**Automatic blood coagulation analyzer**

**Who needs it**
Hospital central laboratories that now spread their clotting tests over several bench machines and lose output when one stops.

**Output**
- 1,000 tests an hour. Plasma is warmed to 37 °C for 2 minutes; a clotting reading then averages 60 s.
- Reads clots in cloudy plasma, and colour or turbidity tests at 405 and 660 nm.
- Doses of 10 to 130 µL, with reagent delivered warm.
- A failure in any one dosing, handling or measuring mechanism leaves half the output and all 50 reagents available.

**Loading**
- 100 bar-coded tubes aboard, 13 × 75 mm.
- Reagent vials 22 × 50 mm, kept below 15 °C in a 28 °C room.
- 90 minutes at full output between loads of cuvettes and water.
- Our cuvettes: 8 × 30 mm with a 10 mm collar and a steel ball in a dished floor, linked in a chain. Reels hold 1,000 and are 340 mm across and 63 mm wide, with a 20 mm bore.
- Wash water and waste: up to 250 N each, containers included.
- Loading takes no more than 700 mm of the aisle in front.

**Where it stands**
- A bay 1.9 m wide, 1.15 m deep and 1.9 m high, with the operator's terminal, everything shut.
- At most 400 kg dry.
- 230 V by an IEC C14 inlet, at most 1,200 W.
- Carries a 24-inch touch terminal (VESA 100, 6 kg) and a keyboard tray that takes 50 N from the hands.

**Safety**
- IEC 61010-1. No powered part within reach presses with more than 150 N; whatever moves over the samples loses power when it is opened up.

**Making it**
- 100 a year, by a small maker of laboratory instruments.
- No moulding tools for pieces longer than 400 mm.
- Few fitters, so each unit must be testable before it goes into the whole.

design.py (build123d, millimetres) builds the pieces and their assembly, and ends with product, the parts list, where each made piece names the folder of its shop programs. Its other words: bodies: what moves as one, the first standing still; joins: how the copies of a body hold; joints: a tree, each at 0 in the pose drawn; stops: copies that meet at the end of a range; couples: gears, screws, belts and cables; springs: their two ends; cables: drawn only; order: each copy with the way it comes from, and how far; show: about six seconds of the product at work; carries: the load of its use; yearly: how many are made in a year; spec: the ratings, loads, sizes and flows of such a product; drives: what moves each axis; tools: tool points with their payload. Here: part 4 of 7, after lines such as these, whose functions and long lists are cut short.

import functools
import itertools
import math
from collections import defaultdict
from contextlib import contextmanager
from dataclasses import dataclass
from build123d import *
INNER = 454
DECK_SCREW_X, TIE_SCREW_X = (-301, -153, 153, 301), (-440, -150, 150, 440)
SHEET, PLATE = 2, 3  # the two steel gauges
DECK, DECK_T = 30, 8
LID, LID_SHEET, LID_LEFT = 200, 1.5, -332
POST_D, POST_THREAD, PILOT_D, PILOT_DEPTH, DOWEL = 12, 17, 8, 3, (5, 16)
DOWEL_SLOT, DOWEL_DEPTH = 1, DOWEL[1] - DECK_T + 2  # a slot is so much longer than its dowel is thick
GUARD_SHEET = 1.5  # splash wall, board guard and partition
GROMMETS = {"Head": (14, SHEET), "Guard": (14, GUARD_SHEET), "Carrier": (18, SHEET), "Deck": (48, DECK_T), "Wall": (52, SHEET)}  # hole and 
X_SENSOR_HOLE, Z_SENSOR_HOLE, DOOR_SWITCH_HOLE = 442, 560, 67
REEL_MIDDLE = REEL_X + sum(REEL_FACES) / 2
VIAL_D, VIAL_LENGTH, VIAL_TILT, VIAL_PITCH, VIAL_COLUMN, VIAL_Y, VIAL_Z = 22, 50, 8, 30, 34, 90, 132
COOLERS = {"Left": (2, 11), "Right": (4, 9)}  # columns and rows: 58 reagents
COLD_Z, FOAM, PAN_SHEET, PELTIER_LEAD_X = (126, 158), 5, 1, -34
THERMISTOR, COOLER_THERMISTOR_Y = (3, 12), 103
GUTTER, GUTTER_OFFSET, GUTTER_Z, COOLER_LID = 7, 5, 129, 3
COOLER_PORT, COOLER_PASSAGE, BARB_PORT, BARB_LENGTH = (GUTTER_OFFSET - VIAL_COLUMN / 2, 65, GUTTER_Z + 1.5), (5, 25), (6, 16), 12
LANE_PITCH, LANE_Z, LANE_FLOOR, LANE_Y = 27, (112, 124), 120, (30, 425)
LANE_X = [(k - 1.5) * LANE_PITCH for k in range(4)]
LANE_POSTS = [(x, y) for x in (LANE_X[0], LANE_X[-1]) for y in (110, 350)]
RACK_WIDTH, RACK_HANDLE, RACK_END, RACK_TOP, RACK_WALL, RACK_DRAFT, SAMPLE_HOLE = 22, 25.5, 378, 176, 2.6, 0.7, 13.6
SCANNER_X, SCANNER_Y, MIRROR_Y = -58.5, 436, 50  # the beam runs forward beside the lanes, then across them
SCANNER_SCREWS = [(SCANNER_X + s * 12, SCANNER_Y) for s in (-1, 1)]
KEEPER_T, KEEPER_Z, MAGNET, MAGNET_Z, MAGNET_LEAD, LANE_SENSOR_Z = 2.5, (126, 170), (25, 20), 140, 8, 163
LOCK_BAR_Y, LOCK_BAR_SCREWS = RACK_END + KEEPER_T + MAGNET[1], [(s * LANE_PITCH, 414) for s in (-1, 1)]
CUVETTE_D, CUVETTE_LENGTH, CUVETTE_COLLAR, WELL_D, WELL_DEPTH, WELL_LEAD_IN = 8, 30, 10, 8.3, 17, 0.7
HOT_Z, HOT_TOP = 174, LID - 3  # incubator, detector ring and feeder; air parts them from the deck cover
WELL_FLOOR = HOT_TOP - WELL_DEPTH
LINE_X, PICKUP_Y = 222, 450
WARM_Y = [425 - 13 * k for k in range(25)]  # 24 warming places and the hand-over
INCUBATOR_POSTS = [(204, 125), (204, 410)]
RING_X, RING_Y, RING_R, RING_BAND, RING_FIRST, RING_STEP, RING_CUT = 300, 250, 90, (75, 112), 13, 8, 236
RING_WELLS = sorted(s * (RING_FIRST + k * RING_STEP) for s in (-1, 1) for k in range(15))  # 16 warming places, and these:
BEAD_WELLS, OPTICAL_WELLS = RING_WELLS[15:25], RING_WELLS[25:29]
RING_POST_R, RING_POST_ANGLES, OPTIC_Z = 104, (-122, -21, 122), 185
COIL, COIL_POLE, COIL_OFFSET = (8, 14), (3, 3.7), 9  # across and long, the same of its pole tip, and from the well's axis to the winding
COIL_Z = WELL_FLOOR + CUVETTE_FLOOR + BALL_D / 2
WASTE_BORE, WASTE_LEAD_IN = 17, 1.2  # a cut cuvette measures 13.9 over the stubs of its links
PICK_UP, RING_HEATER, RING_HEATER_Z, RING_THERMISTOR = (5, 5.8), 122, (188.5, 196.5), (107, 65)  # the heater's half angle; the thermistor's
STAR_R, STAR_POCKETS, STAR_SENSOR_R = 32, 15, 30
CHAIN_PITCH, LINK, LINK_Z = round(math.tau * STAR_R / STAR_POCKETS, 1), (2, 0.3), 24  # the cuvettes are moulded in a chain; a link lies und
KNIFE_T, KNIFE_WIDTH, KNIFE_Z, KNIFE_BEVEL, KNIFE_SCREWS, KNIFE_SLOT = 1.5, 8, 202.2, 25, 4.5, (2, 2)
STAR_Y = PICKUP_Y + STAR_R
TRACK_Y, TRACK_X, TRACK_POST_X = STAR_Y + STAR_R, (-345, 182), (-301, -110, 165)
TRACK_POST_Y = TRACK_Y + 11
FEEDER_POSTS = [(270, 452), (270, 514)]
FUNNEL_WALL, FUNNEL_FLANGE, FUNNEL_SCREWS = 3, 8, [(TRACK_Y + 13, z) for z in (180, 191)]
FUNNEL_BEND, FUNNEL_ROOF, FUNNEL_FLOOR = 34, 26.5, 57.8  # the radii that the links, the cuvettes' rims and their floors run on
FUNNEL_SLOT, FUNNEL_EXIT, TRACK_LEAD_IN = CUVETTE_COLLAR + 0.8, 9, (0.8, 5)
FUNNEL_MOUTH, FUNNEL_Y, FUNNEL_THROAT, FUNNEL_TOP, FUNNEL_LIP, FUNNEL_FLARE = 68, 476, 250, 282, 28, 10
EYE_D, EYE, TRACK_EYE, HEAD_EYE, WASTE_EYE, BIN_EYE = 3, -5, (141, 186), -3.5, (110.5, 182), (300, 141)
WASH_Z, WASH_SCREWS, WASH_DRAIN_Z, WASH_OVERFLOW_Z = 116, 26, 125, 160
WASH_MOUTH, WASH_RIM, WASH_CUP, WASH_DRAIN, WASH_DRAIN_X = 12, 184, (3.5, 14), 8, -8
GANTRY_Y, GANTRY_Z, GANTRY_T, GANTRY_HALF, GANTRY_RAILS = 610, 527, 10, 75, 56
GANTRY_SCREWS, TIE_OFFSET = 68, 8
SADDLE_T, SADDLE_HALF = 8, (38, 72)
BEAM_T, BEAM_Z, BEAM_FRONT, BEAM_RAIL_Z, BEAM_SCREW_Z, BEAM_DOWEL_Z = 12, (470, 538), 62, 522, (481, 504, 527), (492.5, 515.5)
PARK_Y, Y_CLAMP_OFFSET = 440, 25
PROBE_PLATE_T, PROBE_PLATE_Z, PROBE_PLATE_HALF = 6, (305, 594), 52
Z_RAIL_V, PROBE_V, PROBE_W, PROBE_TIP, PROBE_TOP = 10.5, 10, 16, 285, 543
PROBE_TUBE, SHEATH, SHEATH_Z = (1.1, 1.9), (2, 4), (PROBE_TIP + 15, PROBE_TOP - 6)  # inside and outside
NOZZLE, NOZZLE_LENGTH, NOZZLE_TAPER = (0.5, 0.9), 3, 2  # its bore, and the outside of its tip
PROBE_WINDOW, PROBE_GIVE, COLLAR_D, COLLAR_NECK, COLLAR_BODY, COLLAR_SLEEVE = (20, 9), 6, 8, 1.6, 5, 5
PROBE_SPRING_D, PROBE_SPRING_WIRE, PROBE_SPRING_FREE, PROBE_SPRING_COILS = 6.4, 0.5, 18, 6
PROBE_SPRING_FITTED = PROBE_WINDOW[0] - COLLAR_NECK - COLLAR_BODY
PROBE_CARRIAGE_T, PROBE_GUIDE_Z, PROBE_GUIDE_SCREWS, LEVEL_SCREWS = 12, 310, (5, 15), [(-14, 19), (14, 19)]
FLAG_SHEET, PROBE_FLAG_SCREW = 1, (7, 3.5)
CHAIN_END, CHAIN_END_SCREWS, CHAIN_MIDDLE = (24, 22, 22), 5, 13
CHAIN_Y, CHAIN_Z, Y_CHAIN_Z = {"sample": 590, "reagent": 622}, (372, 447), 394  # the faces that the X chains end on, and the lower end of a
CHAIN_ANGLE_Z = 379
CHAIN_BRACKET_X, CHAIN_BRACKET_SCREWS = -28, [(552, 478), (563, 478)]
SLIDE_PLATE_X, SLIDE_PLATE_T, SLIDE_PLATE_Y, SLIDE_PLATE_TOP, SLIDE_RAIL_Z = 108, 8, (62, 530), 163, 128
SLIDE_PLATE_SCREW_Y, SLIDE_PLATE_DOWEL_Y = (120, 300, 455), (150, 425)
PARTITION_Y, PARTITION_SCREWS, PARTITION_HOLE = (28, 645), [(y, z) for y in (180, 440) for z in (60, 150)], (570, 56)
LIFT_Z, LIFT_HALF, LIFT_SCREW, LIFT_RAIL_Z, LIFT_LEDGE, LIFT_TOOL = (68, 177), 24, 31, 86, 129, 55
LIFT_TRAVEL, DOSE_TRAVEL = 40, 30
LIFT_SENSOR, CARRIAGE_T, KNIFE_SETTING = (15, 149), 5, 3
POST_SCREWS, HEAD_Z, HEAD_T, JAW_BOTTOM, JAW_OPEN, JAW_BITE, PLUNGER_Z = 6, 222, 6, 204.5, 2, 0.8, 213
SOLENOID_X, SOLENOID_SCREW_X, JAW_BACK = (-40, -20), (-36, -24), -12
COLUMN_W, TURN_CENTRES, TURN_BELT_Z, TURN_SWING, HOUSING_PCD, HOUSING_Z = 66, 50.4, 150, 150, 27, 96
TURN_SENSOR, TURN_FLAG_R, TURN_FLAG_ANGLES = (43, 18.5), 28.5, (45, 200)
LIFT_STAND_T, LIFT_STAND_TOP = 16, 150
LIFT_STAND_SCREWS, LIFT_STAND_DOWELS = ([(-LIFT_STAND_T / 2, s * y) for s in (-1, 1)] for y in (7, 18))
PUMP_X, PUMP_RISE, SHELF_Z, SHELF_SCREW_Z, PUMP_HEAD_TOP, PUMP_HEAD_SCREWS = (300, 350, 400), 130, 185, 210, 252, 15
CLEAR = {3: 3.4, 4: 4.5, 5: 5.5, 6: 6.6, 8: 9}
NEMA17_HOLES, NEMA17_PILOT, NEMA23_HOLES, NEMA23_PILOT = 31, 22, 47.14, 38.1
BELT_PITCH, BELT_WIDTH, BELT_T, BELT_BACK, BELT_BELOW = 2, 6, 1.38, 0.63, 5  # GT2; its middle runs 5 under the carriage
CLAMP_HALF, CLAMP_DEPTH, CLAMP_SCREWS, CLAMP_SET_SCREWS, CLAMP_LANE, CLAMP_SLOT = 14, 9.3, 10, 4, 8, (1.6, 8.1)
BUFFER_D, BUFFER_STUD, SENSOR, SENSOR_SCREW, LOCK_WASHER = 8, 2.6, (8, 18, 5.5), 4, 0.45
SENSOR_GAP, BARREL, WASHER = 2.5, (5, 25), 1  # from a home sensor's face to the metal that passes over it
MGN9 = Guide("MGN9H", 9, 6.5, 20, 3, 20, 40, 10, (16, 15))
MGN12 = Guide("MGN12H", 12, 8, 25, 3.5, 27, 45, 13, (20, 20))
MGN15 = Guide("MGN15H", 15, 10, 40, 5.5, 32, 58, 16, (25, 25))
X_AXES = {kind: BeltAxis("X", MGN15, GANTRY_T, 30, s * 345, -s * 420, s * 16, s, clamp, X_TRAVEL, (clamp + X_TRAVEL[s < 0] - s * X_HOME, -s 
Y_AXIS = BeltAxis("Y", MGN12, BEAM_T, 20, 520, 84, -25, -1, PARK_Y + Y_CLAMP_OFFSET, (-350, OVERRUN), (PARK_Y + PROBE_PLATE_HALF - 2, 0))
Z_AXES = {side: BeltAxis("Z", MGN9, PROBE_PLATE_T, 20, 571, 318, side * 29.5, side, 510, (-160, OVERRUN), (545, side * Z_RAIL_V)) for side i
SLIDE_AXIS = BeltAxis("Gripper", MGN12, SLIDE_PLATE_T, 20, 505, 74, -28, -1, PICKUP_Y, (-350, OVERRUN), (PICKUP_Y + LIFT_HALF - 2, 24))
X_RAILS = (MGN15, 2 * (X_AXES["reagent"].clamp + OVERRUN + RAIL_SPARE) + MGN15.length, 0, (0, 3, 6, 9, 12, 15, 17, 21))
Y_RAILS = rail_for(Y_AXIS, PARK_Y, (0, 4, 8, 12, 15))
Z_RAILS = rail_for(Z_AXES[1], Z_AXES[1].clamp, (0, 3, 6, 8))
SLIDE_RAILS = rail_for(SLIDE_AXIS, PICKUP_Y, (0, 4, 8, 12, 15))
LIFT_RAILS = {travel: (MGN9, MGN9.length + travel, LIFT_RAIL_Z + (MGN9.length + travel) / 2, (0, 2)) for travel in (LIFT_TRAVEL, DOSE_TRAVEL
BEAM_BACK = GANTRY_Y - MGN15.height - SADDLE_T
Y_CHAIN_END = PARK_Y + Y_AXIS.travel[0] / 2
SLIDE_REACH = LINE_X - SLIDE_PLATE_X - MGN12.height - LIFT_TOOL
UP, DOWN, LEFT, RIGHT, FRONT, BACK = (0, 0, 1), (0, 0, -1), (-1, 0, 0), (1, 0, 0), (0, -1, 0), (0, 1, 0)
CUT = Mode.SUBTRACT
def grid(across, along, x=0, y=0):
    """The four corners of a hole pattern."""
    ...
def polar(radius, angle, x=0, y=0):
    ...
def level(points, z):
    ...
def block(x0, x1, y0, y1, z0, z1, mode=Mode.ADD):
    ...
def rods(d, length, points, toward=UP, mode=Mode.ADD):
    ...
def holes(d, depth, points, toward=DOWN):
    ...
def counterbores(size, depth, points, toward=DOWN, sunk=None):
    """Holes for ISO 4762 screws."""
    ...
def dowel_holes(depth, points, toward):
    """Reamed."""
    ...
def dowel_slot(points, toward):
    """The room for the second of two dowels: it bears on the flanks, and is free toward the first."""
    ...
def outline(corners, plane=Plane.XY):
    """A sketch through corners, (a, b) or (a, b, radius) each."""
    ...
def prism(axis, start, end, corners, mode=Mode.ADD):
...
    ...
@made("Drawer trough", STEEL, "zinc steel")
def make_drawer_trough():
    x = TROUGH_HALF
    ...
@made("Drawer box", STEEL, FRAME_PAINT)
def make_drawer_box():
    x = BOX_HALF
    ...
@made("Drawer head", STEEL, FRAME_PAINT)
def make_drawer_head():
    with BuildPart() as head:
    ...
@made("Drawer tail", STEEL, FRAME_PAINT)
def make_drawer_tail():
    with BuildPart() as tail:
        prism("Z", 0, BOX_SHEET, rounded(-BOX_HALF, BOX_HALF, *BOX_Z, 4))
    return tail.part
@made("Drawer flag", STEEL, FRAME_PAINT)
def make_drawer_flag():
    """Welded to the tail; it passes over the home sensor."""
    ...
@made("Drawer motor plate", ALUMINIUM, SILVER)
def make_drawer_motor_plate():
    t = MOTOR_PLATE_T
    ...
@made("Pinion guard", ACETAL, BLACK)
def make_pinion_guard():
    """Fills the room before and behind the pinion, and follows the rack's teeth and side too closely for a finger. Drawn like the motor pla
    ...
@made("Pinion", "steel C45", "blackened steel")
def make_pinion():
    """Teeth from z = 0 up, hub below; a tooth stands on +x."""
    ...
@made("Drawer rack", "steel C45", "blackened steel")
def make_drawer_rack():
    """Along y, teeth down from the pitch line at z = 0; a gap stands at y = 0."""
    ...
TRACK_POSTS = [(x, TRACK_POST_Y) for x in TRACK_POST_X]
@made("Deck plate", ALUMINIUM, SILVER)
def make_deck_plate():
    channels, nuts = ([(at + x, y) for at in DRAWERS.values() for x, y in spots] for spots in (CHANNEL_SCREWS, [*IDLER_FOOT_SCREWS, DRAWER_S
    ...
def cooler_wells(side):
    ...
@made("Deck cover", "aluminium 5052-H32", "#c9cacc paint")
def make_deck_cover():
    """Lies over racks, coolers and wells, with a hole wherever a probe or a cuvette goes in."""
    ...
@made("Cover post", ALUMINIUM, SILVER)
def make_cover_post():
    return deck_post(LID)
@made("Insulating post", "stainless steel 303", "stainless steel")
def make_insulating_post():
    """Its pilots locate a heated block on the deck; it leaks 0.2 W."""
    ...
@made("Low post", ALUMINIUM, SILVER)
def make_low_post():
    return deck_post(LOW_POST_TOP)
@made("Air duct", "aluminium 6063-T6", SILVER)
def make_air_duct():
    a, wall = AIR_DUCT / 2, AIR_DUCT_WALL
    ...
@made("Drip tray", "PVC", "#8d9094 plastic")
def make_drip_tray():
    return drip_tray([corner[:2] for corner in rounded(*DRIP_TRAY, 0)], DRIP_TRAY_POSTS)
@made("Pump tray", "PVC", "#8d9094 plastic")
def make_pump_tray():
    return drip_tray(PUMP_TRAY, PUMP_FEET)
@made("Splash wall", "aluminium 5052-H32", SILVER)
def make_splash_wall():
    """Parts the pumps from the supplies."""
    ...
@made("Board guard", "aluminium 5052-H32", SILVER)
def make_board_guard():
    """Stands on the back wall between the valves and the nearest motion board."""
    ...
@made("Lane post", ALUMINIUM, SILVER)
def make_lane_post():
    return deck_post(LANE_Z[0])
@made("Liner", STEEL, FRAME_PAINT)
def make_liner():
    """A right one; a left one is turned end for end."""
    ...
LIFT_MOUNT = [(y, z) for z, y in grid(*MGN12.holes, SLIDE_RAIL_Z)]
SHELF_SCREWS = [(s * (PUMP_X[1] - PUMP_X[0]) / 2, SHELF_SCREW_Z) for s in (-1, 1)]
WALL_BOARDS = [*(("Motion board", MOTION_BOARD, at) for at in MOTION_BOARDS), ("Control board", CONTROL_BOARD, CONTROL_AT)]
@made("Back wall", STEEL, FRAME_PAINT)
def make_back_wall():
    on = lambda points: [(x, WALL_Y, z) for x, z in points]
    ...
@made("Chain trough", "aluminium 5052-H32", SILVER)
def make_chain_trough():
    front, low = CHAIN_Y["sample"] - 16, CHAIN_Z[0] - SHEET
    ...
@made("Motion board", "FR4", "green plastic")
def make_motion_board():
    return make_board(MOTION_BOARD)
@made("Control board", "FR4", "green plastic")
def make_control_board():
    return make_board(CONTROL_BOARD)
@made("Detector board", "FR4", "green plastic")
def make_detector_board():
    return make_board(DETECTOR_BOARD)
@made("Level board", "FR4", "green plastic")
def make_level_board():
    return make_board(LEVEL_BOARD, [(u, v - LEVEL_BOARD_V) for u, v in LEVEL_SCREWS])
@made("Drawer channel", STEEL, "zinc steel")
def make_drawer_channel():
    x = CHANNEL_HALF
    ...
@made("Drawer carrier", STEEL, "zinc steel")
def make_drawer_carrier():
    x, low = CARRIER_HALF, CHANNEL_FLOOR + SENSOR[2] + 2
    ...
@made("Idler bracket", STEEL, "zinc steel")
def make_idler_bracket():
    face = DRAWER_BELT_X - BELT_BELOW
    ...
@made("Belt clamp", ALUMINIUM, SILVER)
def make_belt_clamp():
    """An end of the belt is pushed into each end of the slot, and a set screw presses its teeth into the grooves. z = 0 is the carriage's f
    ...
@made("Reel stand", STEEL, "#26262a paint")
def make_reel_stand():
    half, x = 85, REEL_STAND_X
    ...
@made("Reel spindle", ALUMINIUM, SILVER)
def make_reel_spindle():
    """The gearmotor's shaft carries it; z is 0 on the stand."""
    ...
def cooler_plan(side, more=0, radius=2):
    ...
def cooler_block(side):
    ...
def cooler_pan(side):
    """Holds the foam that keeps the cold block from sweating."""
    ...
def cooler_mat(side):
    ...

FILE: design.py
def cooler_wrap(side):
    with BuildPart() as wrap:
        prism("Z", *COLD_Z, cooler_plan(side, FOAM - 0.2, FOAM + 1.8))
        prism("Z", *COLD_Z, cooler_plan(side), CUT)
        holes(9.5, FOAM, [COOLER_PORT], FRONT)
    return wrap.part


def cooler_lid(side):
    """Closes round the vials and keeps the room's air off the block and out of its gutters; it lifts off for cleaning."""
    with BuildPart() as lid:
        prism("Z", COLD_Z[1], COLD_Z[1] + COOLER_LID, cooler_plan(side, FOAM - 0.2, FOAM + 1.8))
        holes(VIAL_D + 1, COOLER_LID, level(cooler_wells(side), COLD_Z[1]), UP)
    return lid.part


@made("Left cooler block", ALUMINIUM, SILVER)
def make_left_cooler_block():
    return cooler_block("Left")


@made("Right cooler block", ALUMINIUM, SILVER)
def make_right_cooler_block():
    return cooler_block("Right")


@made("Left cooler pan", STAINLESS, "stainless steel")
def make_left_cooler_pan():
    return cooler_pan("Left")


@made("Right cooler pan", STAINLESS, "stainless steel")
def make_right_cooler_pan():
    return cooler_pan("Right")


@made("Left cooler mat", "foam", "black foam")
def make_left_cooler_mat():
    return cooler_mat("Left")


@made("Right cooler mat", "foam", "black foam")
def make_right_cooler_mat():
    return cooler_mat("Right")


@made("Left cooler lid", "foam", "black foam")
def make_left_cooler_lid():
    return cooler_lid("Left")


@made("Right cooler lid", "foam", "black foam")
def make_right_cooler_lid():
    return cooler_lid("Right")


for side in COOLERS:
    bought(f"{side} cooler wrap", "self-adhesive insulating foam tape 5 x 32", "black foam", 10, material="foam")(functools.partial(cooler_wrap, side))


@made("Lane plate", ACETAL, BLACK)
def make_lane_plate():
    half, lane, (front, back) = 2 * LANE_PITCH, RACK_WIDTH / 2 + 0.2, LANE_Y
    (right, left), (far, near) = (SCANNER_X + s * 20 for s in (1, -1)), (SCANNER_Y + s * 17 for s in (1, -1))
    scanner_ear = [(right, back, 4), (right, far, 3), (left, far, 3), (left, near, 3), (-half, near, 4)]
    mirror_ear = [(-half, MIRROR_Y + 8, 4), (SCANNER_X - 4.5, MIRROR_Y + 8, 1), (SCANNER_X - 4.5, front, 1)]
    with BuildPart() as plate:
        prism("Z", *LANE_Z, [(half, front, 1), (half, back, 1), *scanner_ear, *mirror_ear])
        for x in LANE_X:
            prism("Z", LANE_FLOOR, LANE_Z[1], [(x - lane, 0), (x + lane, 0), (x + lane, RACK_END, 3.5), (x - lane, RACK_END, 3.5)], CUT)
        counterbores(4, LANE_FLOOR - LANE_Z[0], level(LANE_POSTS, LANE_FLOOR))
        holes(CLEAR[3], LANE_Z[1] - LANE_Z[0], level([*SCANNER_SCREWS, (SCANNER_X, MIRROR_Y)], LANE_Z[1]))
        holes(4, LANE_Z[1] - LANE_Z[0], level(LOCK_BAR_SCREWS, LANE_Z[1]))
    return plate.part


@made("Lock bar", STEEL, "zinc steel")
def make_lock_bar():
    """Carries for each lane the sensor that sees its rack home, and the magnet that holds it there while it is in use."""
    half, on = 2 * LANE_PITCH - 1, lambda z: [(x, LOCK_BAR_Y, z) for x in LANE_X]
    with BuildPart() as bar:
        fold("X", -half, half, [(LOCK_BAR_Y, KEEPER_Z[1] + 1), (LOCK_BAR_Y, LANE_Z[1]), (LOCK_BAR_SCREWS[0][1] + 7, LANE_Z[1])], PLATE)
        ease(bar, PLATE, 3)
        holes(CLEAR[4], PLATE, on(MAGNET_Z) + on(MAGNET_Z + MAGNET_LEAD), BACK)
        holes(BARREL[0], PLATE, on(LANE_SENSOR_Z), BACK)
        holes(CLEAR[4], PLATE, level(LOCK_BAR_SCREWS, LANE_Z[1]), UP)
    return bar.part


# ================================================================ Gantry and arms


def drive_holes(axis):
    """Motor, idler, stop pins and home sensor of a belt axis, in a plate whose face is z = 0."""
    t, big = axis.plate, axis.teeth > 20
    holes((NEMA23_PILOT if big else NEMA17_PILOT) + 0.1, t, [(axis.motor, axis.y, 0)])
    pattern = NEMA23_HOLES if big else NEMA17_HOLES
    holes(4 if big else CLEAR[3], t, level(grid(pattern, pattern, axis.motor, axis.y), 0))
    slots(CLEAR[4], 4, [(axis.idler, axis.y)], -t, 0)  # to tension the belt
    holes(4, t, level(axis.buffers, 0))
    holes(3, t, [(sensor_seat(axis) * Pos(0, SENSOR_SCREW, 0)).position])


def sensor_seat(axis):
    """A probe lift's sensor has its screw toward the middle of the plate."""
    return Location((*axis.sensor, 0), 180 * (axis.guide is MGN9 and axis.side > 0))


def guide_holes(rails, y, t):
    holes(3, t, [(x, y, 0) for x in rail_holes(rails)])


GANTRY_BOLTS = [(x, s * GANTRY_SCREWS) for x in TIE_SCREW_X for s in (-1, 1)]


@made("Gantry plate", ALUMINIUM, SILVER)
def make_gantry_plate():
    with BuildPart() as plate:
        prism("Z", -GANTRY_T, 0, rounded(4 - INNER, INNER - 4, -GANTRY_HALF, GANTRY_HALF, 4))
        for axis in X_AXES.values():
            drive_holes(axis)
        for s in (-1, 1):
            guide_holes(X_RAILS, s * GANTRY_RAILS, GANTRY_T)
        holes(CLEAR[4], GANTRY_T, level(GANTRY_BOLTS, 0))
        holes(10, GANTRY_T, [(-axis.side * X_SENSOR_HOLE, axis.sensor[1], 0) for axis in X_AXES.values()])
    return plate.part


SADDLE_BLOCKS = grid(MGN15.holes[0], 2 * GANTRY_RAILS + MGN15.holes[1])  # the blocks' outer holes, which a driver reaches past the motors


@made("Arm saddle", ALUMINIUM, SILVER)
def make_arm_saddle():
    a, b = SADDLE_HALF
    with BuildPart() as saddle:
        prism("Z", 0, SADDLE_T, rounded(-a, a, -b - 2, b + 2, 5))
        holes(CLEAR[3], SADDLE_T, level(SADDLE_BLOCKS + grid(2 * CLAMP_SCREWS, 2 * X_AXES["sample"].lane), 0), UP)
        counterbores(4, SADDLE_T, [(0, z - GANTRY_Z, 0) for z in BEAM_SCREW_Z], UP)
        lower, upper = ((0, z - GANTRY_Z) for z in BEAM_DOWEL_Z)  # the beam's dowels, in a slot and a reamed hole
        slots(DOWEL[0], DOWEL_SLOT, [lower], 0, SADDLE_T, 90)
        holes(DOWEL[0], SADDLE_T, [(*upper, 0)], UP)
    return saddle.part


@made("Arm beam", ALUMINIUM, SILVER)
def make_arm_beam():
    low, high = (z - BEAM_RAIL_Z for z in BEAM_Z)
    with BuildPart() as beam:
        prism("Z", -BEAM_T, 0, [(BEAM_FRONT, low, 6), (BEAM_BACK, low), (BEAM_BACK, high), (BEAM_FRONT, high, 6)])
        slots(22, 60, [(x, Y_AXIS.y) for x in (150, 250, 350)], -BEAM_T, 0)
        drive_holes(Y_AXIS)
        guide_holes(Y_RAILS, 0, BEAM_T)
        holes(4, 16, [(BEAM_BACK, z - BEAM_RAIL_Z, -BEAM_T / 2) for z in BEAM_SCREW_Z], LEFT)
        dowel_holes(DOWEL[1] - SADDLE_T + 2, [(BEAM_BACK, z - BEAM_RAIL_Z, -BEAM_T / 2) for z in BEAM_DOWEL_Z], LEFT)
        holes(4, BEAM_T, [(y, z - BEAM_RAIL_Z, 0) for y, z in CHAIN_BRACKET_SCREWS])
        holes(3, 9, [(Y_CHAIN_END + s * CHAIN_END_SCREWS, low, -BEAM_T / 2) for s in (-1, 1)], BACK)
    return beam.part


@made("Chain bracket", STEEL, "zinc steel")
def make_chain_bracket():
    """Hangs behind a beam and takes the moving end of either X chain; x is 0 in the beam's middle."""
    face, (near, z), top = -BEAM_T / 2, CHAIN_BRACKET_SCREWS[0], CHAIN_BRACKET_SCREWS[0][1] + 8
    far = CHAIN_Y["reagent"] + CHAIN_END[1] / 2
    with BuildPart() as bracket:
        fold("Y", near - 7, far, [(CHAIN_BRACKET_X - 14, CHAIN_Z[1]), (face, CHAIN_Z[1]), (face, top)], PLATE)
        block(face - 11, face, CHAIN_BRACKET_SCREWS[1][0] + 9, far, CHAIN_Z[1], top, CUT)
        ease(bracket, PLATE, 2)
        holes(CLEAR[4], PLATE, [(face, y, z) for y, z in CHAIN_BRACKET_SCREWS], LEFT)
        holes(3, PLATE, [(CHAIN_BRACKET_X + s * CHAIN_END_SCREWS, y, CHAIN_Z[1]) for y in CHAIN_Y.values() for s in (-1, 1)], UP)
    return bracket.part


@made("Chain angle", STEEL, "zinc steel")
def make_chain_angle():
    """On a probe plate's back; holds the moving end of the Y chain under the fixed one. x is 0 in the beam's middle."""
    back, half = BEAM_T / 2 + MGN12.height, CHAIN_END[0] / 2
    with BuildPart() as angle:
        fold("Y", -half, half, [(back, CHAIN_ANGLE_Z - 7), (back, Y_CHAIN_Z), (-CHAIN_END[1] / 2, Y_CHAIN_Z)], PLATE)
        ease(angle, PLATE, 2)
        holes(CLEAR[3], PLATE, [(back, s * CHAIN_END_SCREWS, CHAIN_ANGLE_Z) for s in (-1, 1)], LEFT)
        holes(3, PLATE, [(0, s * CHAIN_END_SCREWS, Y_CHAIN_Z) for s in (-1, 1)])
    return angle.part


PLATE_BLOCK = grid(*MGN12.holes, BEAM_RAIL_Z)
PLATE_CLAMP = [(BEAM_RAIL_Z + Y_AXIS.lane, s * CLAMP_SCREWS - Y_CLAMP_OFFSET) for s in (-1, 1)]


@made("Probe plate", ALUMINIUM, SILVER)
def make_probe_plate():
    """Carries one probe lift or two; x is up."""
    t = PROBE_PLATE_T
    with BuildPart() as plate:
        prism("Z", -t, 0, rounded(*PROBE_PLATE_Z, -PROBE_PLATE_HALF, PROBE_PLATE_HALF, 5))
        counterbores(3, t, level(PLATE_BLOCK + PLATE_CLAMP, 0))
        holes(13, t, [(Z_SENSOR_HOLE, 0, 0)])
        holes(3, t, [(CHAIN_ANGLE_Z, s * CHAIN_END_SCREWS, 0) for s in (-1, 1)])
        for side, axis in Z_AXES.items():
            drive_holes(axis)
            guide_holes(Z_RAILS, side * Z_RAIL_V, t)
            holes(CLEAR[3], t, [(PROBE_GUIDE_Z, side * v, 0) for v in PROBE_GUIDE_SCREWS])
    return plate.part


Z_LANE, PROBE_SEAT, CARRIAGE_SUNK = Z_AXES[1].lane - Z_RAIL_V, (PROBE_V - Z_RAIL_V, PROBE_W - MGN9.height), 5


@made("Probe carriage", ACETAL, "white plastic")
def make_probe_carriage():
    """Insulates the probe, which senses the liquid by its capacitance."""
    t, half, (long, wide), side = PROBE_CARRIAGE_T, MGN9.length / 2, PROBE_WINDOW, Z_LANE + 7
    with BuildPart() as carriage:
        prism("Z", 0, t, rounded(-half, half, -10.2, side, 2))
        holes(CLEAR[3], t, level(grid(*MGN9.holes), t))
        for s in (-1, 1):  # room for the heads
            prism("Z", t - CARRIAGE_SUNK, t, [(s * 4.5, 2), (s * long / 2, 2), (s * (long / 2 + 2), 4), (s * half, 4), (s * half, 11), (s * 4.5, 11, 3.5)], CUT)
        block(-half, half, -11, -4.3, t - CARRIAGE_SUNK, t, CUT)
        counterbores(3, t, [(s * CLAMP_SCREWS, Z_LANE, t) for s in (-1, 1)], sunk=CARRIAGE_SUNK)
        holes(3, t, level(LEVEL_SCREWS, t))
        holes(4.1, 2 * half, [(half, *PROBE_SEAT)], LEFT)
        prism("Z", 0, t, rounded(-long / 2, long / 2, PROBE_SEAT[0] - wide / 2, PROBE_SEAT[0] + wide / 2, 1.6), CUT)
        for d, depth in ((BARREL[0], side), (BARREL[0] + 1, side - 16)):  # for the crash sensor
            holes(d, depth, [(0, side, PROBE_SEAT[1])], FRONT)
        for end in (-1, 1):
            holes(3, 7, [(end * half, *PROBE_FLAG_SCREW)], (-end, 0, 0))
    return carriage.part


@made("Probe flag", STAINLESS, "stainless steel")
def make_probe_flag():
    """Stands out from the carriage's upper end, x = 0, and passes over the home sensor."""
    z, low = PROBE_FLAG_SCREW[1], SENSOR[2] + SENSOR_GAP - MGN9.height
    with BuildPart() as flag:
        fold("Y", -3.5, 3.5, [(0, z + 3.5), (0, low), (17, low)], FLAG_SHEET)
        holes(CLEAR[3], FLAG_SHEET, [(0, 0, z)], RIGHT)
    return flag.part


@made("Probe guide", ACETAL, "white plastic")
def make_probe_guide():
    with BuildPart() as guide:
        prism("X", -5, 5, [(1, 0), (19, 0), (19, PROBE_W + 4, 3), (1, PROBE_W + 4, 3)])
        holes(SHEATH[1] + 0.4, 10, [(5, PROBE_V, PROBE_W)], LEFT)
        holes(3, 9, [(0, v, 0) for v in PROBE_GUIDE_SCREWS], UP)
    return guide.part


@made("Probe", "stainless steel 316", "stainless steel")
def make_probe():
    """A dose of up to 150 uL is drawn into the heated length. With the carriage down, it pulls out upward."""
    return make_ring(*PROBE_TUBE, PROBE_TOP - PROBE_TIP - NOZZLE_LENGTH)


@made("Probe nozzle", "stainless steel 316", "stainless steel")
def make_probe_nozzle():
    """At the pump's 250 uL/s it throws a jet of 1.3 m/s, which breaks off clean and stirs the cuvette."""
    (bore, tip), (inside, outside) = (d / 2 for d in NOZZLE), (d / 2 for d in PROBE_TUBE)
    cone = (inside - bore) / math.tan(math.radians(30))
    with BuildPart() as nozzle:
        turned([(bore, 0), (tip, 0), (outside, NOZZLE_TAPER), (outside, NOZZLE_LENGTH), (inside, NOZZLE_LENGTH), (bore, NOZZLE_LENGTH - cone)])
    return nozzle.part


COLLAR_SET = COLLAR_NECK + COLLAR_BODY / 2


@made("Probe collar", "stainless steel 303", "stainless steel")
def make_probe_collar():
    """Set on the probe's sheath. Its sleeve guides the spring and ends the give; raised, its body comes before the crash sensor."""
    bore, sleeve, r, seat, top = SHEATH[1] / 2 + 0.05, COLLAR_SLEEVE / 2, COLLAR_D / 2, COLLAR_NECK + COLLAR_BODY, PROBE_WINDOW[0] - PROBE_GIVE
    with BuildPart() as collar:
        turned([(bore, 0), (sleeve, 0), (sleeve, COLLAR_NECK), (r, COLLAR_NECK), (r, seat), (sleeve, seat), (sleeve, top), (bore, top)])
        holes(3, r, [(0, 0, COLLAR_SET)], BACK)
    return collar.part


@made("Probe spring", STAINLESS, "stainless steel")
def make_probe_spring():
    """It presses with 2 N at rest, and with 4.7 N at the end of the give."""
    return make_ring(PROBE_SPRING_D - 2 * PROBE_SPRING_WIRE, PROBE_SPRING_D, PROBE_SPRING_FITTED)


def idler_spacer(guide):
    return make_ring(CLEAR[4], 10, guide.height - 2 * BELT_BELOW)


@made("Short spacer", ALUMINIUM, SILVER)
def make_short_spacer():
    return idler_spacer(MGN12)


@made("Long spacer", ALUMINIUM, SILVER)
def make_long_spacer():
    return idler_spacer(MGN15)


# ================================================================ Lifts, grippers and dosing pumps


SLIDE_PLATE_DOWELS = [(x, DECK - SLIDE_RAIL_Z, -SLIDE_PLATE_T / 2) for x in SLIDE_PLATE_DOWEL_Y]


@made("Gripper plate", ALUMINIUM, SILVER)
def make_gripper_plate():
    """A reamed hole and a slot in its lower edge take the deck's dowels."""
    low, high = DECK - SLIDE_RAIL_Z, SLIDE_PLATE_TOP - SLIDE_RAIL_Z
    with BuildPart() as plate:
        prism("Z", -SLIDE_PLATE_T, 0, rounded(*SLIDE_PLATE_Y, low, high, 3))
        drive_holes(SLIDE_AXIS)
        guide_holes(SLIDE_RAILS, 0, SLIDE_PLATE_T)
        holes(4, 16, [(x, low, -SLIDE_PLATE_T / 2) for x in SLIDE_PLATE_SCREW_Y], BACK)
        dowel_holes(DOWEL_DEPTH, SLIDE_PLATE_DOWELS[:1], BACK)
        add(dowel_slot(SLIDE_PLATE_DOWELS, BACK), mode=CUT)
        holes(4, SLIDE_PLATE_T, [(y, z - SLIDE_RAIL_Z, 0) for y, z in PARTITION_SCREWS])
    return plate.part


@made("Partition", "aluminium 5052-H32", SILVER)
def make_partition():
    """On the gripper plate's back, from deck to deck cover: it shuts the grippers off from an open cooler drawer. Drawn flat, x to the rear and y up."""
    t, (front, back), low, high, z = GUARD_SHEET, PARTITION_Y, DECK + 1, LID - 2, SLIDE_RAIL_Z + SLIDE_AXIS.y
    near, far, half = TRACK_Y - 10, TRACK_POST_Y + 8, MOTORS["Motor 42"][0] / 2 + 1
    with BuildPart() as partition:
        prism("Z", 0, t, [(front, low, 3), (back, low, 3), (back, high, 3), (far, high, 2), (far, HOT_Z - 3, 2), (near, HOT_Z - 3, 2), (near, high, 2), (front, high, 3)])
        prism("Z", 0, t, rounded(SLIDE_AXIS.motor - half, SLIDE_AXIS.motor + half, z - half, z + half, 2), CUT)
        slots(9, 4, [(SLIDE_AXIS.idler, z)], 0, t)
        holes(CLEAR[4], t, level(PARTITION_SCREWS, t))
        holes(GROMMETS["Guard"][0], t, [(*PARTITION_HOLE, t)])
    return partition.part


def lift_buffers(travel):
    return [LIFT_RAIL_Z - BUFFER_D / 2, LIFT_RAIL_Z + MGN9.length + travel + BUFFER_D / 2]


LIFT_CLAMP = [(s * CLAMP_SCREWS, SLIDE_RAIL_Z + SLIDE_AXIS.lane) for s in (-1, 1)]
LIFT_FACE, LIFT_BLOCK_Z = PLATE + MGN9.height, LIFT_RAIL_Z + MGN9.length / 2
LIFT_BLOCK = [(y, z) for z, y in grid(*MGN9.holes, LIFT_BLOCK_Z)]
LEDGE_UNDER, CARRIAGE_FOOT, CARRIAGE_HALF = LIFT_LEDGE - CARRIAGE_T, LIFT_RAIL_Z + 5, LIFT_HALF - 1


@made("Lift bracket", STEEL, "zinc steel")
def make_lift_bracket():
    """Carries the rail and the screw motor of a gripper's lift or a dosing pump; x is out of its back."""
    on = lambda points: [(0, y, z) for y, z in points]
    with BuildPart() as bracket:
        fold("Y", -LIFT_HALF, LIFT_HALF, [(0, LIFT_Z[1]), (0, LIFT_Z[0]), (LIFT_SCREW + 23, LIFT_Z[0])], PLATE)
        ease(bracket, PLATE, 3)
        holes(NEMA17_PILOT + 0.3, PLATE, [(LIFT_SCREW, 0, LIFT_Z[0])], UP)
        holes(CLEAR[3], PLATE, level(grid(NEMA17_HOLES, NEMA17_HOLES, LIFT_SCREW), LIFT_Z[0]), UP)
        holes(CLEAR[3], PLATE, on(LIFT_MOUNT + LIFT_CLAMP), RIGHT)
        stations = {*rail_holes(LIFT_RAILS[LIFT_TRAVEL]), *lift_buffers(LIFT_TRAVEL), *lift_buffers(DOSE_TRAVEL)}
        holes(3, PLATE, on([(0, z) for z in stations] + [(LIFT_SENSOR[0], LIFT_SENSOR[1] + SENSOR_SCREW)]), RIGHT)
    return bracket.part


def lift_carriage(reach):
    """An angle whose two outer faces are milled square to each other."""
    t, x = CARRIAGE_T, LIFT_FACE
    prism("Y", -CARRIAGE_HALF, CARRIAGE_HALF, [(x, CARRIAGE_FOOT), (x + t, CARRIAGE_FOOT), (x + t, LEDGE_UNDER), (reach, LEDGE_UNDER), (reach, LIFT_LEDGE), (x, LIFT_LEDGE)])
    holes(CLEAR[3], t, [(x, y, z) for y, z in LIFT_BLOCK], RIGHT)
    holes(10.4, t, [(LIFT_SCREW, 0, LIFT_LEDGE)])
    holes(CLEAR[3], t, [(LIFT_SCREW + u, y, LIFT_LEDGE) for u, y in NUT_SCREWS])


@made("Lift carriage", ALUMINIUM, SILVER)
def make_lift_carriage():
    """Carries a gripper's post or a piston."""
    with BuildPart() as carriage:
        lift_carriage(LIFT_TOOL + 7)
        holes(CLEAR[3], CARRIAGE_T, [(LIFT_TOOL, k * POST_SCREWS, LIFT_LEDGE) for k in (-1, 0, 1)])
    return carriage.part


HOUSING_SCREWS = [polar(HOUSING_PCD / 2, 120 * k) for k in range(3)]


@made("Turn carriage", ALUMINIUM, SILVER)
def make_turn_carriage():
    motor = COLUMN_W + TURN_CENTRES
    with BuildPart() as carriage:
        lift_carriage(round(motor + 24))
        holes(19.5, CARRIAGE_T, [(COLUMN_W, 0, LIFT_LEDGE)])
        holes(CLEAR[3], CARRIAGE_T, [(COLUMN_W + x, y, LIFT_LEDGE) for x, y in HOUSING_SCREWS])
        for width, points in ((NEMA17_PILOT + 0.3, [(motor, 0)]), (CLEAR[3], grid(NEMA17_HOLES, NEMA17_HOLES, motor))):
            slots(width, 2, points, LEDGE_UNDER, LIFT_LEDGE)  # to tension the belt
        holes(3, CARRIAGE_T, [(TURN_SENSOR[0] - SENSOR_SCREW, TURN_SENSOR[1], LIFT_LEDGE)])
    return carriage.part

@made("Lift stand", ALUMINIUM, SILVER)
def make_lift_stand():
    """Its foot is milled square to its face; a reamed hole and a slot take the deck's dowels."""
    with BuildPart() as stand:
        block(-LIFT_STAND_T, 0, -LIFT_HALF, LIFT_HALF, DECK, LIFT_STAND_TOP)
        holes(3, 11, [(0, y, z) for y, z in LIFT_MOUNT], LEFT)
        holes(4, 16, level(LIFT_STAND_SCREWS, DECK), UP)
        dowel_holes(DOWEL_DEPTH, level(LIFT_STAND_DOWELS[:1], DECK), UP)
        add(dowel_slot(level(LIFT_STAND_DOWELS, DECK), UP), mode=CUT)
    return stand.part


@made("Column housing", ALUMINIUM, SILVER)
def make_column_housing():
    """Seats two 6801 bearings, N7."""
    long, seat = LEDGE_UNDER - HOUSING_Z, 20.98 / 2
    with BuildPart() as housing:
        turned([(seat + 0.3, 0), (16.5, 0), (17, 0.5), (17, long - 0.5), (16.5, long), (seat + 0.3, long), (seat, long - 0.3), (seat, long - 5), (9.5, long - 5), (9.5, 5), (seat, 5), (seat, 0.3)])
        holes(3, 10, level(HOUSING_SCREWS, long))
    return housing.part


COLUMN_COLLAR, COLUMN_FLAT = TURN_BELT_Z - PULLEY_HUB - FLAG_SHEET, -5.5


@made("Gripper column", "stainless steel 303", "stainless steel")
def make_gripper_column():
    """Hollow for the solenoid's lead; the groove is that of DIN 471 for 12."""
    low, top, bore = HOUSING_Z - 3.5, HEAD_Z + HEAD_T, 3
    groove = [(6, HOUSING_Z - 1.1), (5.75, HOUSING_Z - 1.1), (5.75, HOUSING_Z), (6, HOUSING_Z)]
    with BuildPart() as column:
        turned([(bore, low), (5.5, low), (6, low + 0.5), *groove, (6, LEDGE_UNDER), (7.4, LEDGE_UNDER), (7.4, COLUMN_COLLAR), (6, COLUMN_COLLAR), (6, HEAD_Z), (5, HEAD_Z), (5, top - 0.5), (4.5, top), (bore, top)])
        block(-8, COLUMN_FLAT, -7, 7, COLUMN_COLLAR, HEAD_Z, CUT)  # flats for the flag and the set screws
        block(-7, -4.5, -7, 7, HEAD_Z, top, CUT)
    return column.part


@made("Turn flag", STAINLESS, "stainless steel")
def make_turn_flag():
    """Covers the home sensor over one half of the swing; its edge marks the middle."""
    start, end = TURN_FLAG_ANGLES
    with BuildPart() as flag:
        revolve(outline(rounded(0, TURN_FLAG_R, 0, FLAG_SHEET, 0), Plane.XZ.rotated((0, 0, start))), Axis.Z, end - start)
        rods(20, FLAG_SHEET, [(0, 0, 0)])
        with BuildSketch() as keyed:
            Circle(6.1)
            with Locations((COLUMN_FLAT - 0.1, 0)):
                Rectangle(2, 12, align=(Align.MAX, Align.CENTER), mode=CUT)
        extrude(keyed.sketch, FLAG_SHEET, mode=CUT)
    return flag.part


@made("Gripper post", ALUMINIUM, SILVER)
def make_gripper_post():
    with BuildPart() as post:
        block(-5, 5, -10, 10, LIFT_LEDGE, HEAD_Z)
        holes(3, 10, [(0, s * POST_SCREWS, LIFT_LEDGE) for s in (-1, 1)], UP)
        holes(3, 10, [(0, s * POST_SCREWS, HEAD_Z) for s in (-1, 1)])
    return post.part


FINGER_X = CUVETTE_COLLAR / 2 + 0.05


def gripper_head(reach, end):
    """The cuvette's axis is z; the fixed finger hangs beyond it."""
    prism("Z", HEAD_Z, HEAD_Z + HEAD_T, rounded(-reach - 10, end, -10, 10, 2))
    holes(CLEAR[3], HEAD_T, [(x, 0, HEAD_Z) for x in SOLENOID_SCREW_X], UP)
    holes(EYE_D + 0.2, HEAD_T, [(HEAD_EYE, 0, HEAD_Z)], UP)  # through it a sensor sees the cuvette's rim
    holes(3, HEAD_T, [(HEAD_EYE + EYE - SENSOR_SCREW, 0, HEAD_Z)], UP)


KNIFE_HOLES = [(s * KNIFE_SCREWS, HEAD_Z + HEAD_T / 2) for s in (-1, 1)]


@made("Knife", "stainless steel 420", "stainless steel")
def make_knife():
    """The slide gripper's fixed finger. Coming down on the first cuvette, it cuts the link to the next over a slot of the star wheel,
    and its bevel leads the collar in. Drawn flat, y up."""
    top, bevel = HEAD_Z + HEAD_T + 1, KNIFE_T / math.tan(math.radians(KNIFE_BEVEL))
    right = [(KNIFE_WIDTH / 2, KNIFE_Z), (KNIFE_WIDTH / 2, HEAD_Z - 1, 2), (KNIFE_SCREWS + 4.5, HEAD_Z - 1, 1.5), (KNIFE_SCREWS + 4.5, top, 1.5)]
    with BuildPart() as knife:
        prism("Z", 0, KNIFE_T, right + [(-c[0], *c[1:]) for c in right[::-1]])
        prism("X", -KNIFE_WIDTH, KNIFE_WIDTH, [(KNIFE_Z, 0), (KNIFE_Z + bevel, KNIFE_T), (KNIFE_Z, KNIFE_T)], CUT)
        holes(CLEAR[3], KNIFE_T, level(KNIFE_HOLES, KNIFE_T))
    return knife.part


@made("Slide head", ALUMINIUM, SILVER)
def make_slide_head():
    with BuildPart() as head:
        gripper_head(SLIDE_REACH, FINGER_X)
        holes(3, 10, [(FINGER_X, y, z) for y, z in KNIFE_HOLES], LEFT)
        slots(CLEAR[3], KNIFE_SETTING, [(-SLIDE_REACH, s * POST_SCREWS) for s in (-1, 1)], HEAD_Z, HEAD_Z + HEAD_T)  # to set the knife in the star wheel's slot
    return head.part


@made("Turn head", ALUMINIUM, SILVER)
def make_turn_head():
    with BuildPart() as head:
        gripper_head(RING_R, 12)
        block(4, 7, -4, 4, JAW_BOTTOM, HEAD_Z)
        holes(2 * FINGER_X, HEAD_Z - JAW_BOTTOM, [(0, 0, HEAD_Z)])
        holes(10, HEAD_T, [(-RING_R, 0, HEAD_Z)], UP)
        holes(3, 10, [(-RING_R - 10, 0, HEAD_Z + HEAD_T / 2)], RIGHT)
    return head.part


@made("Gripper jaw", ACETAL, BLACK)
def make_gripper_jaw():
    """Shut, it stands closer to the finger than a cuvette's collar is wide, so the spring presses on the collar."""
    with BuildPart() as jaw:
        block(JAW_BACK, JAW_BITE - 4, -4, 4, JAW_BOTTOM, HEAD_Z - 0.2)
        holes(CUVETTE_COLLAR + 0.1, HEAD_Z - JAW_BOTTOM, [(JAW_BITE, 0, HEAD_Z)])
        holes(3, -JAW_BACK, [(JAW_BACK, 0, PLUNGER_Z)], RIGHT)
    return jaw.part


SPRING_D, SPRING_WIRE, SPRING_FITTED, SPRING_FREE, SPRING_COILS = 6, 0.4, JAW_BACK - SOLENOID_X[1], 12, 4


@made("Jaw spring", STAINLESS, "stainless steel")
def make_jaw_spring():
    return make_ring(SPRING_D - 2 * SPRING_WIRE, SPRING_D, SPRING_FITTED)


PUMP_Y = [PUMP_X[1] - x for x in PUMP_X]


@made("Pump shelf", STEEL, "zinc steel")
def make_pump_shelf():
    half = PUMP_Y[0] + LIFT_HALF
    with BuildPart() as shelf:
        fold("Y", -half, half, [(0, SHELF_SCREW_Z + 10), (0, SHELF_Z), (LIFT_TOOL + 15, SHELF_Z)], PLATE)
        ease(shelf, PLATE, 3)
        holes(CLEAR[5], PLATE, [(LIFT_TOOL, y, SHELF_Z) for y in PUMP_Y], UP)
        holes(4, PLATE, [(LIFT_TOOL, y + s * PUMP_HEAD_SCREWS, SHELF_Z) for y in PUMP_Y for s in (-1, 1)], UP)  # wide: each head centres on its piston
        holes(CLEAR[4], PLATE, [(0, y, z) for y, z in SHELF_SCREWS], RIGHT)
    return shelf.part


PUMP_HEAD, SEAL_SEAT, VALVE_SEAT = PUMP_HEAD_TOP - SHELF_Z - PLATE, (PISTON_BUSH[1], PISTON_BUSH[2] + 1.8), (10, 1.2)


@made("Pump head", "acrylic", "clear")
def make_pump_head():
    with BuildPart() as head:
        prism("Z", 0, PUMP_HEAD, rounded(-12.5, 12.5, -22.5, 22.5, 0))
        holes(4.5, 44, [(0, 0, 0)], UP)
        holes(*SEAL_SEAT, [(0, 0, 0)], UP)
        holes(3, 10, [(0, s * PUMP_HEAD_SCREWS, 0) for s in (-1, 1)], UP)
        for d, depth in (VALVE_SEAT, (6, 17), (2.5, 22)):
            holes(d, depth, [(0, 0, PUMP_HEAD)])
    return head.part


WASH_FLOOR, WASH_HALF, WASH_WIDTH, WASH_PASSAGE = WASH_DRAIN_Z - 3, WASH_SCREWS + 7, 28, 5


@made("Wash block", "PP", "#efeee8 plastic")
def make_wash_block():
    """Each probe flushes its bore into a drain well, and then stands in a narrow cup of its own: fresh water wells up round its outside and spills into that well.
    Only the drain wells are joined, by the port to their pump and, 24 below the cups' rims, by an overflow to the drip tray."""
    probes = [s * PROBE_V for s in (-1, 1)]
    with BuildPart() as wash:
        block(-WASH_WIDTH / 2, WASH_WIDTH / 2, -WASH_HALF, WASH_HALF, WASH_Z, LID)
        holes(WASH_DRAIN, LID - WASH_FLOOR, [(WASH_DRAIN_X, y, LID) for y in probes])
        holes(WASH_MOUTH, LID - WASH_RIM, [(0, y, LID) for y in probes])
        holes(*WASH_CUP, [(0, y, WASH_RIM) for y in probes])
        holes(WASH_PASSAGE, WASH_HALF + PROBE_V, [(WASH_DRAIN_X, WASH_HALF, z) for z in (WASH_DRAIN_Z, WASH_OVERFLOW_Z)], FRONT)
        holes(*BARB_PORT, [(WASH_DRAIN_X, WASH_HALF, WASH_DRAIN_Z)], FRONT)
        holes(4, 14, [(0, s * WASH_SCREWS, LID) for s in (-1, 1)])
    return wash.part


# ================================================================ Feeder, incubator and detector

HOT_T, HOT_SUNK = HOT_TOP - HOT_Z, 7


def post_seats(points):
    counterbores(4, HOT_T, level(points, HOT_TOP), sunk=HOT_SUNK)
    holes(PILOT_D, PILOT_DEPTH, level(points, HOT_Z), UP)


def wells(points, d=WELL_D, depth=WELL_DEPTH, lead_in=WELL_LEAD_IN):
    holes(d, depth, level(points, HOT_TOP))
    with Locations(*level(points, HOT_TOP)):
        Cone(d / 2, d / 2 + lead_in, lead_in, align=(Align.CENTER, Align.CENTER, Align.MAX), mode=CUT)


TRACK_FRONT = TRACK_Y - 8


@made("Feed track", ALUMINIUM, SILVER)
def make_feed_track():
    (start, end), (flare, long), (x, z) = TRACK_X, TRACK_LEAD_IN, TRACK_EYE
    side = [(start, WELL_D / 2 + flare), (start + long, WELL_D / 2), (end, WELL_D / 2)]
    with BuildPart() as track:
        block(start, end, TRACK_FRONT, TRACK_POST_Y + 6, HOT_Z, HOT_TOP)
        prism("Z", WELL_FLOOR, HOT_TOP, [(u, TRACK_Y - v) for u, v in side] + [(u, TRACK_Y + v) for u, v in side[::-1]], CUT)
        post_seats(TRACK_POSTS)
        holes(3, 12, [(start, y, z) for y, z in FUNNEL_SCREWS], RIGHT)
        holes(EYE_D + 0.2, TRACK_POST_Y + 6 - TRACK_FRONT, [(x, TRACK_FRONT, z)], BACK)  # the sensor looks across the channel
        holes(3, 9, [(x, TRACK_FRONT, z + EYE - SENSOR_SCREW)], BACK)
    return track.part


FUNNEL_X, FUNNEL_Z = TRACK_X[0] - FUNNEL_FLANGE, WELL_FLOOR + LINK_Z + FUNNEL_BEND  # the axis of its bend


def funnel_course(wall, beyond=0):
    """Seen from the front: the channel (wall 0) or the outside."""
    roof, floor, half, end = FUNNEL_ROOF - wall, FUNNEL_FLOOR + wall, FUNNEL_MOUTH / 2 + wall, TRACK_X[0] + beyond
    inner = [(end, FUNNEL_Z - roof), (FUNNEL_X - roof, FUNNEL_Z - roof, roof), (FUNNEL_X - roof, FUNNEL_THROAT), (REEL_MIDDLE + half, FUNNEL_TOP)]
    outer = [(REEL_MIDDLE - half, FUNNEL_TOP), (FUNNEL_X - floor, FUNNEL_THROAT), (FUNNEL_X - floor, FUNNEL_Z - floor, floor), (end, FUNNEL_Z - floor)]
    return inner + outer


@made("Chain funnel", "PA12", BLACK)
def make_chain_funnel():
    """The chain comes off the top of the reel with its cuvettes lying, collars to the right, and runs over a round lip, where two cheeks steer it in from either lane.
    It then goes down a closed channel, whose quarter bend stands the cuvettes up and turns them into the track."""
    w, near, far, end = FUNNEL_WALL, TRACK_Y - FUNNEL_SLOT / 2, TRACK_Y + FUNNEL_SLOT / 2, TRACK_X[0]
    lip, front = FUNNEL_LIP - FUNNEL_SLOT / 2, FUNNEL_Y - 6
    with BuildPart() as channel:
        prism("Y", front, far + FUNNEL_FLARE, funnel_course(0, 1))
        prism("X", REEL_MIDDLE - FUNNEL_MOUTH, end + 1, [(near, HOT_Z), (far, HOT_Z), (far, FUNNEL_THROAT), (far + FUNNEL_FLARE, FUNNEL_TOP), (front, FUNNEL_TOP), (front, FUNNEL_THROAT + lip - 5), (near, FUNNEL_THROAT + lip + 3, lip)], Mode.INTERSECT)
    with BuildPart() as funnel:
        prism("Y", FUNNEL_Y, far + FUNNEL_FLARE + w, funnel_course(w))
        prism("X", REEL_MIDDLE - FUNNEL_MOUTH, end, [(near - w, HOT_Z), (far + w, HOT_Z), (far + w, FUNNEL_THROAT), (far + FUNNEL_FLARE + w, FUNNEL_TOP), (FUNNEL_Y, FUNNEL_TOP), (FUNNEL_Y, FUNNEL_THROAT + 12), (near - w, FUNNEL_THROAT + 12, 10)], Mode.INTERSECT)
        block(FUNNEL_X, end, far, TRACK_POST_Y + 6, HOT_Z, HOT_TOP)
        add(channel.part, mode=CUT)
        for s in (-1, 1):  # below the collars it closes to the track's width
            prism("Z", WELL_FLOOR - 1, HOT_TOP, [(FUNNEL_X, TRACK_Y + s * FUNNEL_SLOT / 2), (end, TRACK_Y + s * FUNNEL_EXIT / 2), (end, TRACK_Y + s * FUNNEL_SLOT / 2)])
        holes(CLEAR[3], FUNNEL_FLANGE, [(end, y, z) for y, z in FUNNEL_SCREWS], LEFT)
    return funnel.part


STAR_Z, STAR_SET_Z, STAR_RECESS = (WELL_FLOOR + 1, WELL_FLOOR + LINK_Z - LINK[1] - 0.2), 191, 46


@made("Feeder housing", ALUMINIUM, SILVER)
def make_feeder_housing():
    with BuildPart() as housing:
        prism("Z", HOT_Z, HOT_TOP, rounded(TRACK_X[1], FEEDER_POSTS[0][0] + 9, PICKUP_Y - 10, TRACK_Y + 10, 3))
        holes(2 * STAR_R + WELL_D + 0.4, WELL_DEPTH, [(LINE_X, STAR_Y, HOT_TOP)])
        block(TRACK_X[1], LINE_X, TRACK_Y - WELL_D / 2, TRACK_Y + WELL_D / 2, WELL_FLOOR, HOT_TOP, CUT)
        holes(NEMA17_PILOT + 0.1, HOT_T, [(LINE_X, STAR_Y, HOT_TOP)])
        counterbores(3, HOT_T, level(grid(NEMA17_HOLES, NEMA17_HOLES, LINE_X, STAR_Y), WELL_FLOOR))
        post_seats(FEEDER_POSTS)
        holes(BARREL[0], HOT_T, [(LINE_X - STAR_SENSOR_R, STAR_Y, HOT_TOP)])
        holes(CLEAR[4], 10, [(LINE_X, PICKUP_Y - 10, STAR_SET_Z)], BACK)  # for the key
    return housing.part


@made("Star wheel", ALUMINIUM, SILVER)
def make_star_wheel():
    """A sensor sees its teeth from below. Each tooth carries a link of the chain across a slot for the knife."""
    (low, top), step = STAR_Z, 360 / STAR_POCKETS
    with BuildPart() as wheel:
        rods(2 * STAR_R, top - low, [(0, 0, low)])
        holes(STAR_RECESS, top - low - 5, [(0, 0, top)])
        rods(16, HOT_TOP - low, [(0, 0, low)])
        holes(WELL_D + 0.1, top - low, [(*polar(STAR_R, k * step - 90), top) for k in range(STAR_POCKETS)])
        with Locations((0, 0, top)), PolarLocations(STAR_R - 4, STAR_POCKETS, step / 2 - 90):
            Box(14, KNIFE_SLOT[0], 2 * KNIFE_SLOT[1], mode=CUT)
        holes(5, top - low, [(0, 0, top)])
        holes(3, 8, [(0, 0, STAR_SET_Z)], FRONT)
        holes(CLEAR[4], 12, [(0, -STAR_R, STAR_SET_Z)], BACK)
    return wheel.part


@made("Incubator", ALUMINIUM, SILVER)
def make_incubator():
    with BuildPart() as incubator:
        prism("Z", HOT_Z, HOT_TOP, rounded(INCUBATOR_POSTS[0][0] - 7, RING_CUT - 2, WARM_Y[-1] - 11, WARM_Y[0] + 11, 3))
        wells([(LINE_X, y) for y in WARM_Y])
        post_seats(INCUBATOR_POSTS)
    return incubator.part


PICK_UPS = [polar(RING_R, angle) for angle in BEAD_WELLS]
SPOUT, SPOUT_SEAT = (WASTE_BORE, WASTE_BORE + 2, 25), 5  # inside, outside, length
SPOUT_Z = HOT_Z + SPOUT_SEAT - SPOUT[2]


@made("Detector ring", ALUMINIUM, "black anodised aluminium")
def make_detector_ring():
    """16 warming places, 10 bead channels, 4 optical channels, and the waste hole.
    In a bead channel the pole of an electromagnet faces the ball from each side, and under the open floor lies the coil pair that senses its swing."""
    inner, outer = RING_BAND
    with BuildPart() as ring:
        turned([(inner, HOT_Z), (outer, HOT_Z), (outer, HOT_TOP), (inner, HOT_TOP)])
        prism("Z", HOT_Z, HOT_TOP, [(0, 0), polar(2 * outer, 131), (-2 * outer, 0), polar(2 * outer, -131)], CUT)
        block(-outer, RING_CUT - RING_X, -outer, outer, HOT_Z, HOT_TOP, CUT)
        wells([polar(RING_R, angle) for angle in RING_WELLS])
        for angle in BEAD_WELLS:
            slots(COIL[0] + 0.2, 2 * COIL[1], [polar(RING_R + s * (COIL_OFFSET + COIL[1]), angle) for s in (-1, 1)], HOT_Z, COIL_Z + COIL[0] / 2, angle)
        holes(PICK_UP[0] + 0.1, WELL_FLOOR - HOT_Z, level(PICK_UPS, HOT_Z), UP)
        holes(THERMISTOR[0] + 0.1, THERMISTOR[1], [(*polar(*RING_THERMISTOR), HOT_Z)], UP)
        wells([(RING_R, 0)], WASTE_BORE, HOT_T, WASTE_LEAD_IN)
        x, z = WASTE_EYE  # from a flat, a sensor looks into the waste hole
        block(x, outer, -outer, outer, HOT_Z, z + SENSOR[0] / 2 + 1, CUT)
        holes(EYE_D + 0.2, x - RING_R, [(x, 0, z)], LEFT)
        holes(3, 8, [(x, EYE - SENSOR_SCREW, z)], LEFT)
        holes(SPOUT[1] + 0.1, SPOUT_SEAT, [(RING_R, 0, HOT_Z)], UP)
        post_seats([polar(RING_POST_R, angle) for angle in RING_POST_ANGLES])
        for angle in OPTICAL_WELLS:
            holes(3.1, outer - inner + 2, [(*polar(outer + 1, angle), OPTIC_Z)], (*polar(-1, angle), 0))
    return ring.part


@made("Waste spout", STAINLESS, "stainless steel")
def make_waste_spout():
    return make_ring(*SPOUT)


# ================================================================ Putting it together
# Each copy gets its place, its body and its step of the order from one call. Places and ways count in the frame that "at" has set.

PLACES, BODIES = defaultdict(list), defaultdict(list, frame=[])
JOINS, JOINTS, STOPS, COUPLES, DRIVES, TOOLS, SPRINGS, CABLES, ORDER = ([] for _ in range(9))
FRAMES, STEPS, GROUPS, SOCKETS, CLAMPS = [(Location(), "frame")], [ORDER], [], defaultdict(list), {}
ORIGIN = (0, 0, 0)


def seat(origin=ORIGIN, z=UP, x=None):
    return Plane(origin, x_dir=x or (RIGHT if abs(z[0]) < 0.99 else BACK), z_dir=z).location


@contextmanager
def at(place=Location(), body=None):
    FRAMES.append((FRAMES[-1][0] * place, body or FRAMES[-1][1]))
    yield
    FRAMES.pop()


def point(*p):
    return [round(v, 4) for v in (FRAMES[-1][0] * Location(p)).position]


def way(v):
    return [round(a - b, 4) for a, b in zip(point(*v), point(*ORIGIN))]


def copy(piece, place=Location(), body=None):
    PLACES[piece].append(FRAMES[-1][0] * place)
    BODIES[body or FRAMES[-1][1]].append(name := f"{piece}-{len(PLACES[piece])}")
    return name


def step(names, side=UP, travel=60, then=None, **more):
    """They come from one side; "then" is a further move on their way out, or a list of them."""
    further = then if isinstance(then, list) else [then]
    moves = {"path": [way(Vector(side) * travel), *map(way, further)]} if then else {"from": way(side), "travel": travel}
    STEPS[-1].append({"put": list(names), **moves, **more})
    return names


def put(piece, place=Location(), side=UP, travel=60, body=None):
    return step([copy(piece, place, body)], side, travel)[0]


def put_all(piece, places, side=UP, travel=60):
    return step([copy(piece, place) for place in places], side, travel)


def wind(piece, place, how="wound"):
    STEPS[-1].append({"put": [name := copy(piece, place)], "in_place": how})
    return name


@contextmanager
def group(name, side=UP, travel=60, then=None):
    """What is built on the bench and then put in as one."""
    GROUPS.append(name)
    STEPS.append([])
    yield
    label, steps = f"{name} {GROUPS.count(name)}", STEPS.pop()
    STEPS[-1].append({"group": label, "steps": steps})
    step([f"@{label}"], side, travel, then)

def screws(kind, d, length, points, side=UP, finish="zinc steel", travel=None, **more):
    """Screws whose heads lie on points, put in from one side. Set screws, and all in drives and moving pieces, get threadlocker"""
    name = f"{kind} screw M{d}x{length}"
    if name not in PIECES:
        bought(name, f"{SCREWS[kind][0]} M{d}x{length}", finish)(functools.partial(make_screw, kind, d, length))
    return step([copy(name, seat(p, side)) for p in points], side, travel or length + 1, **more)


def washered(kind, length, points, side):
    """M4 screws on large washers, which lie on points."""
    put_all("Washer M4", [seat(p, side) for p in points], side, 5)
    screws(kind, 4, length, [tuple(Vector(p) + Vector(side) * WASHER) for p in points], side)


def longest(limit):
    return max(length for length in (4, 5, 6, 8, 10, 12, 16, 20, 25, 30) if length <= limit)


def join(how, one, others):
    JOINS.extend([one, other, how] for other in others)


def clinch_nuts(sheet, d, points, side):
    """Pressed into a sheet; their bodies stand on points, on this side of it."""
    join("press", sheet, put_all(f"Clinch nut M{d}", [seat(p, side) for p in points], side, 6))
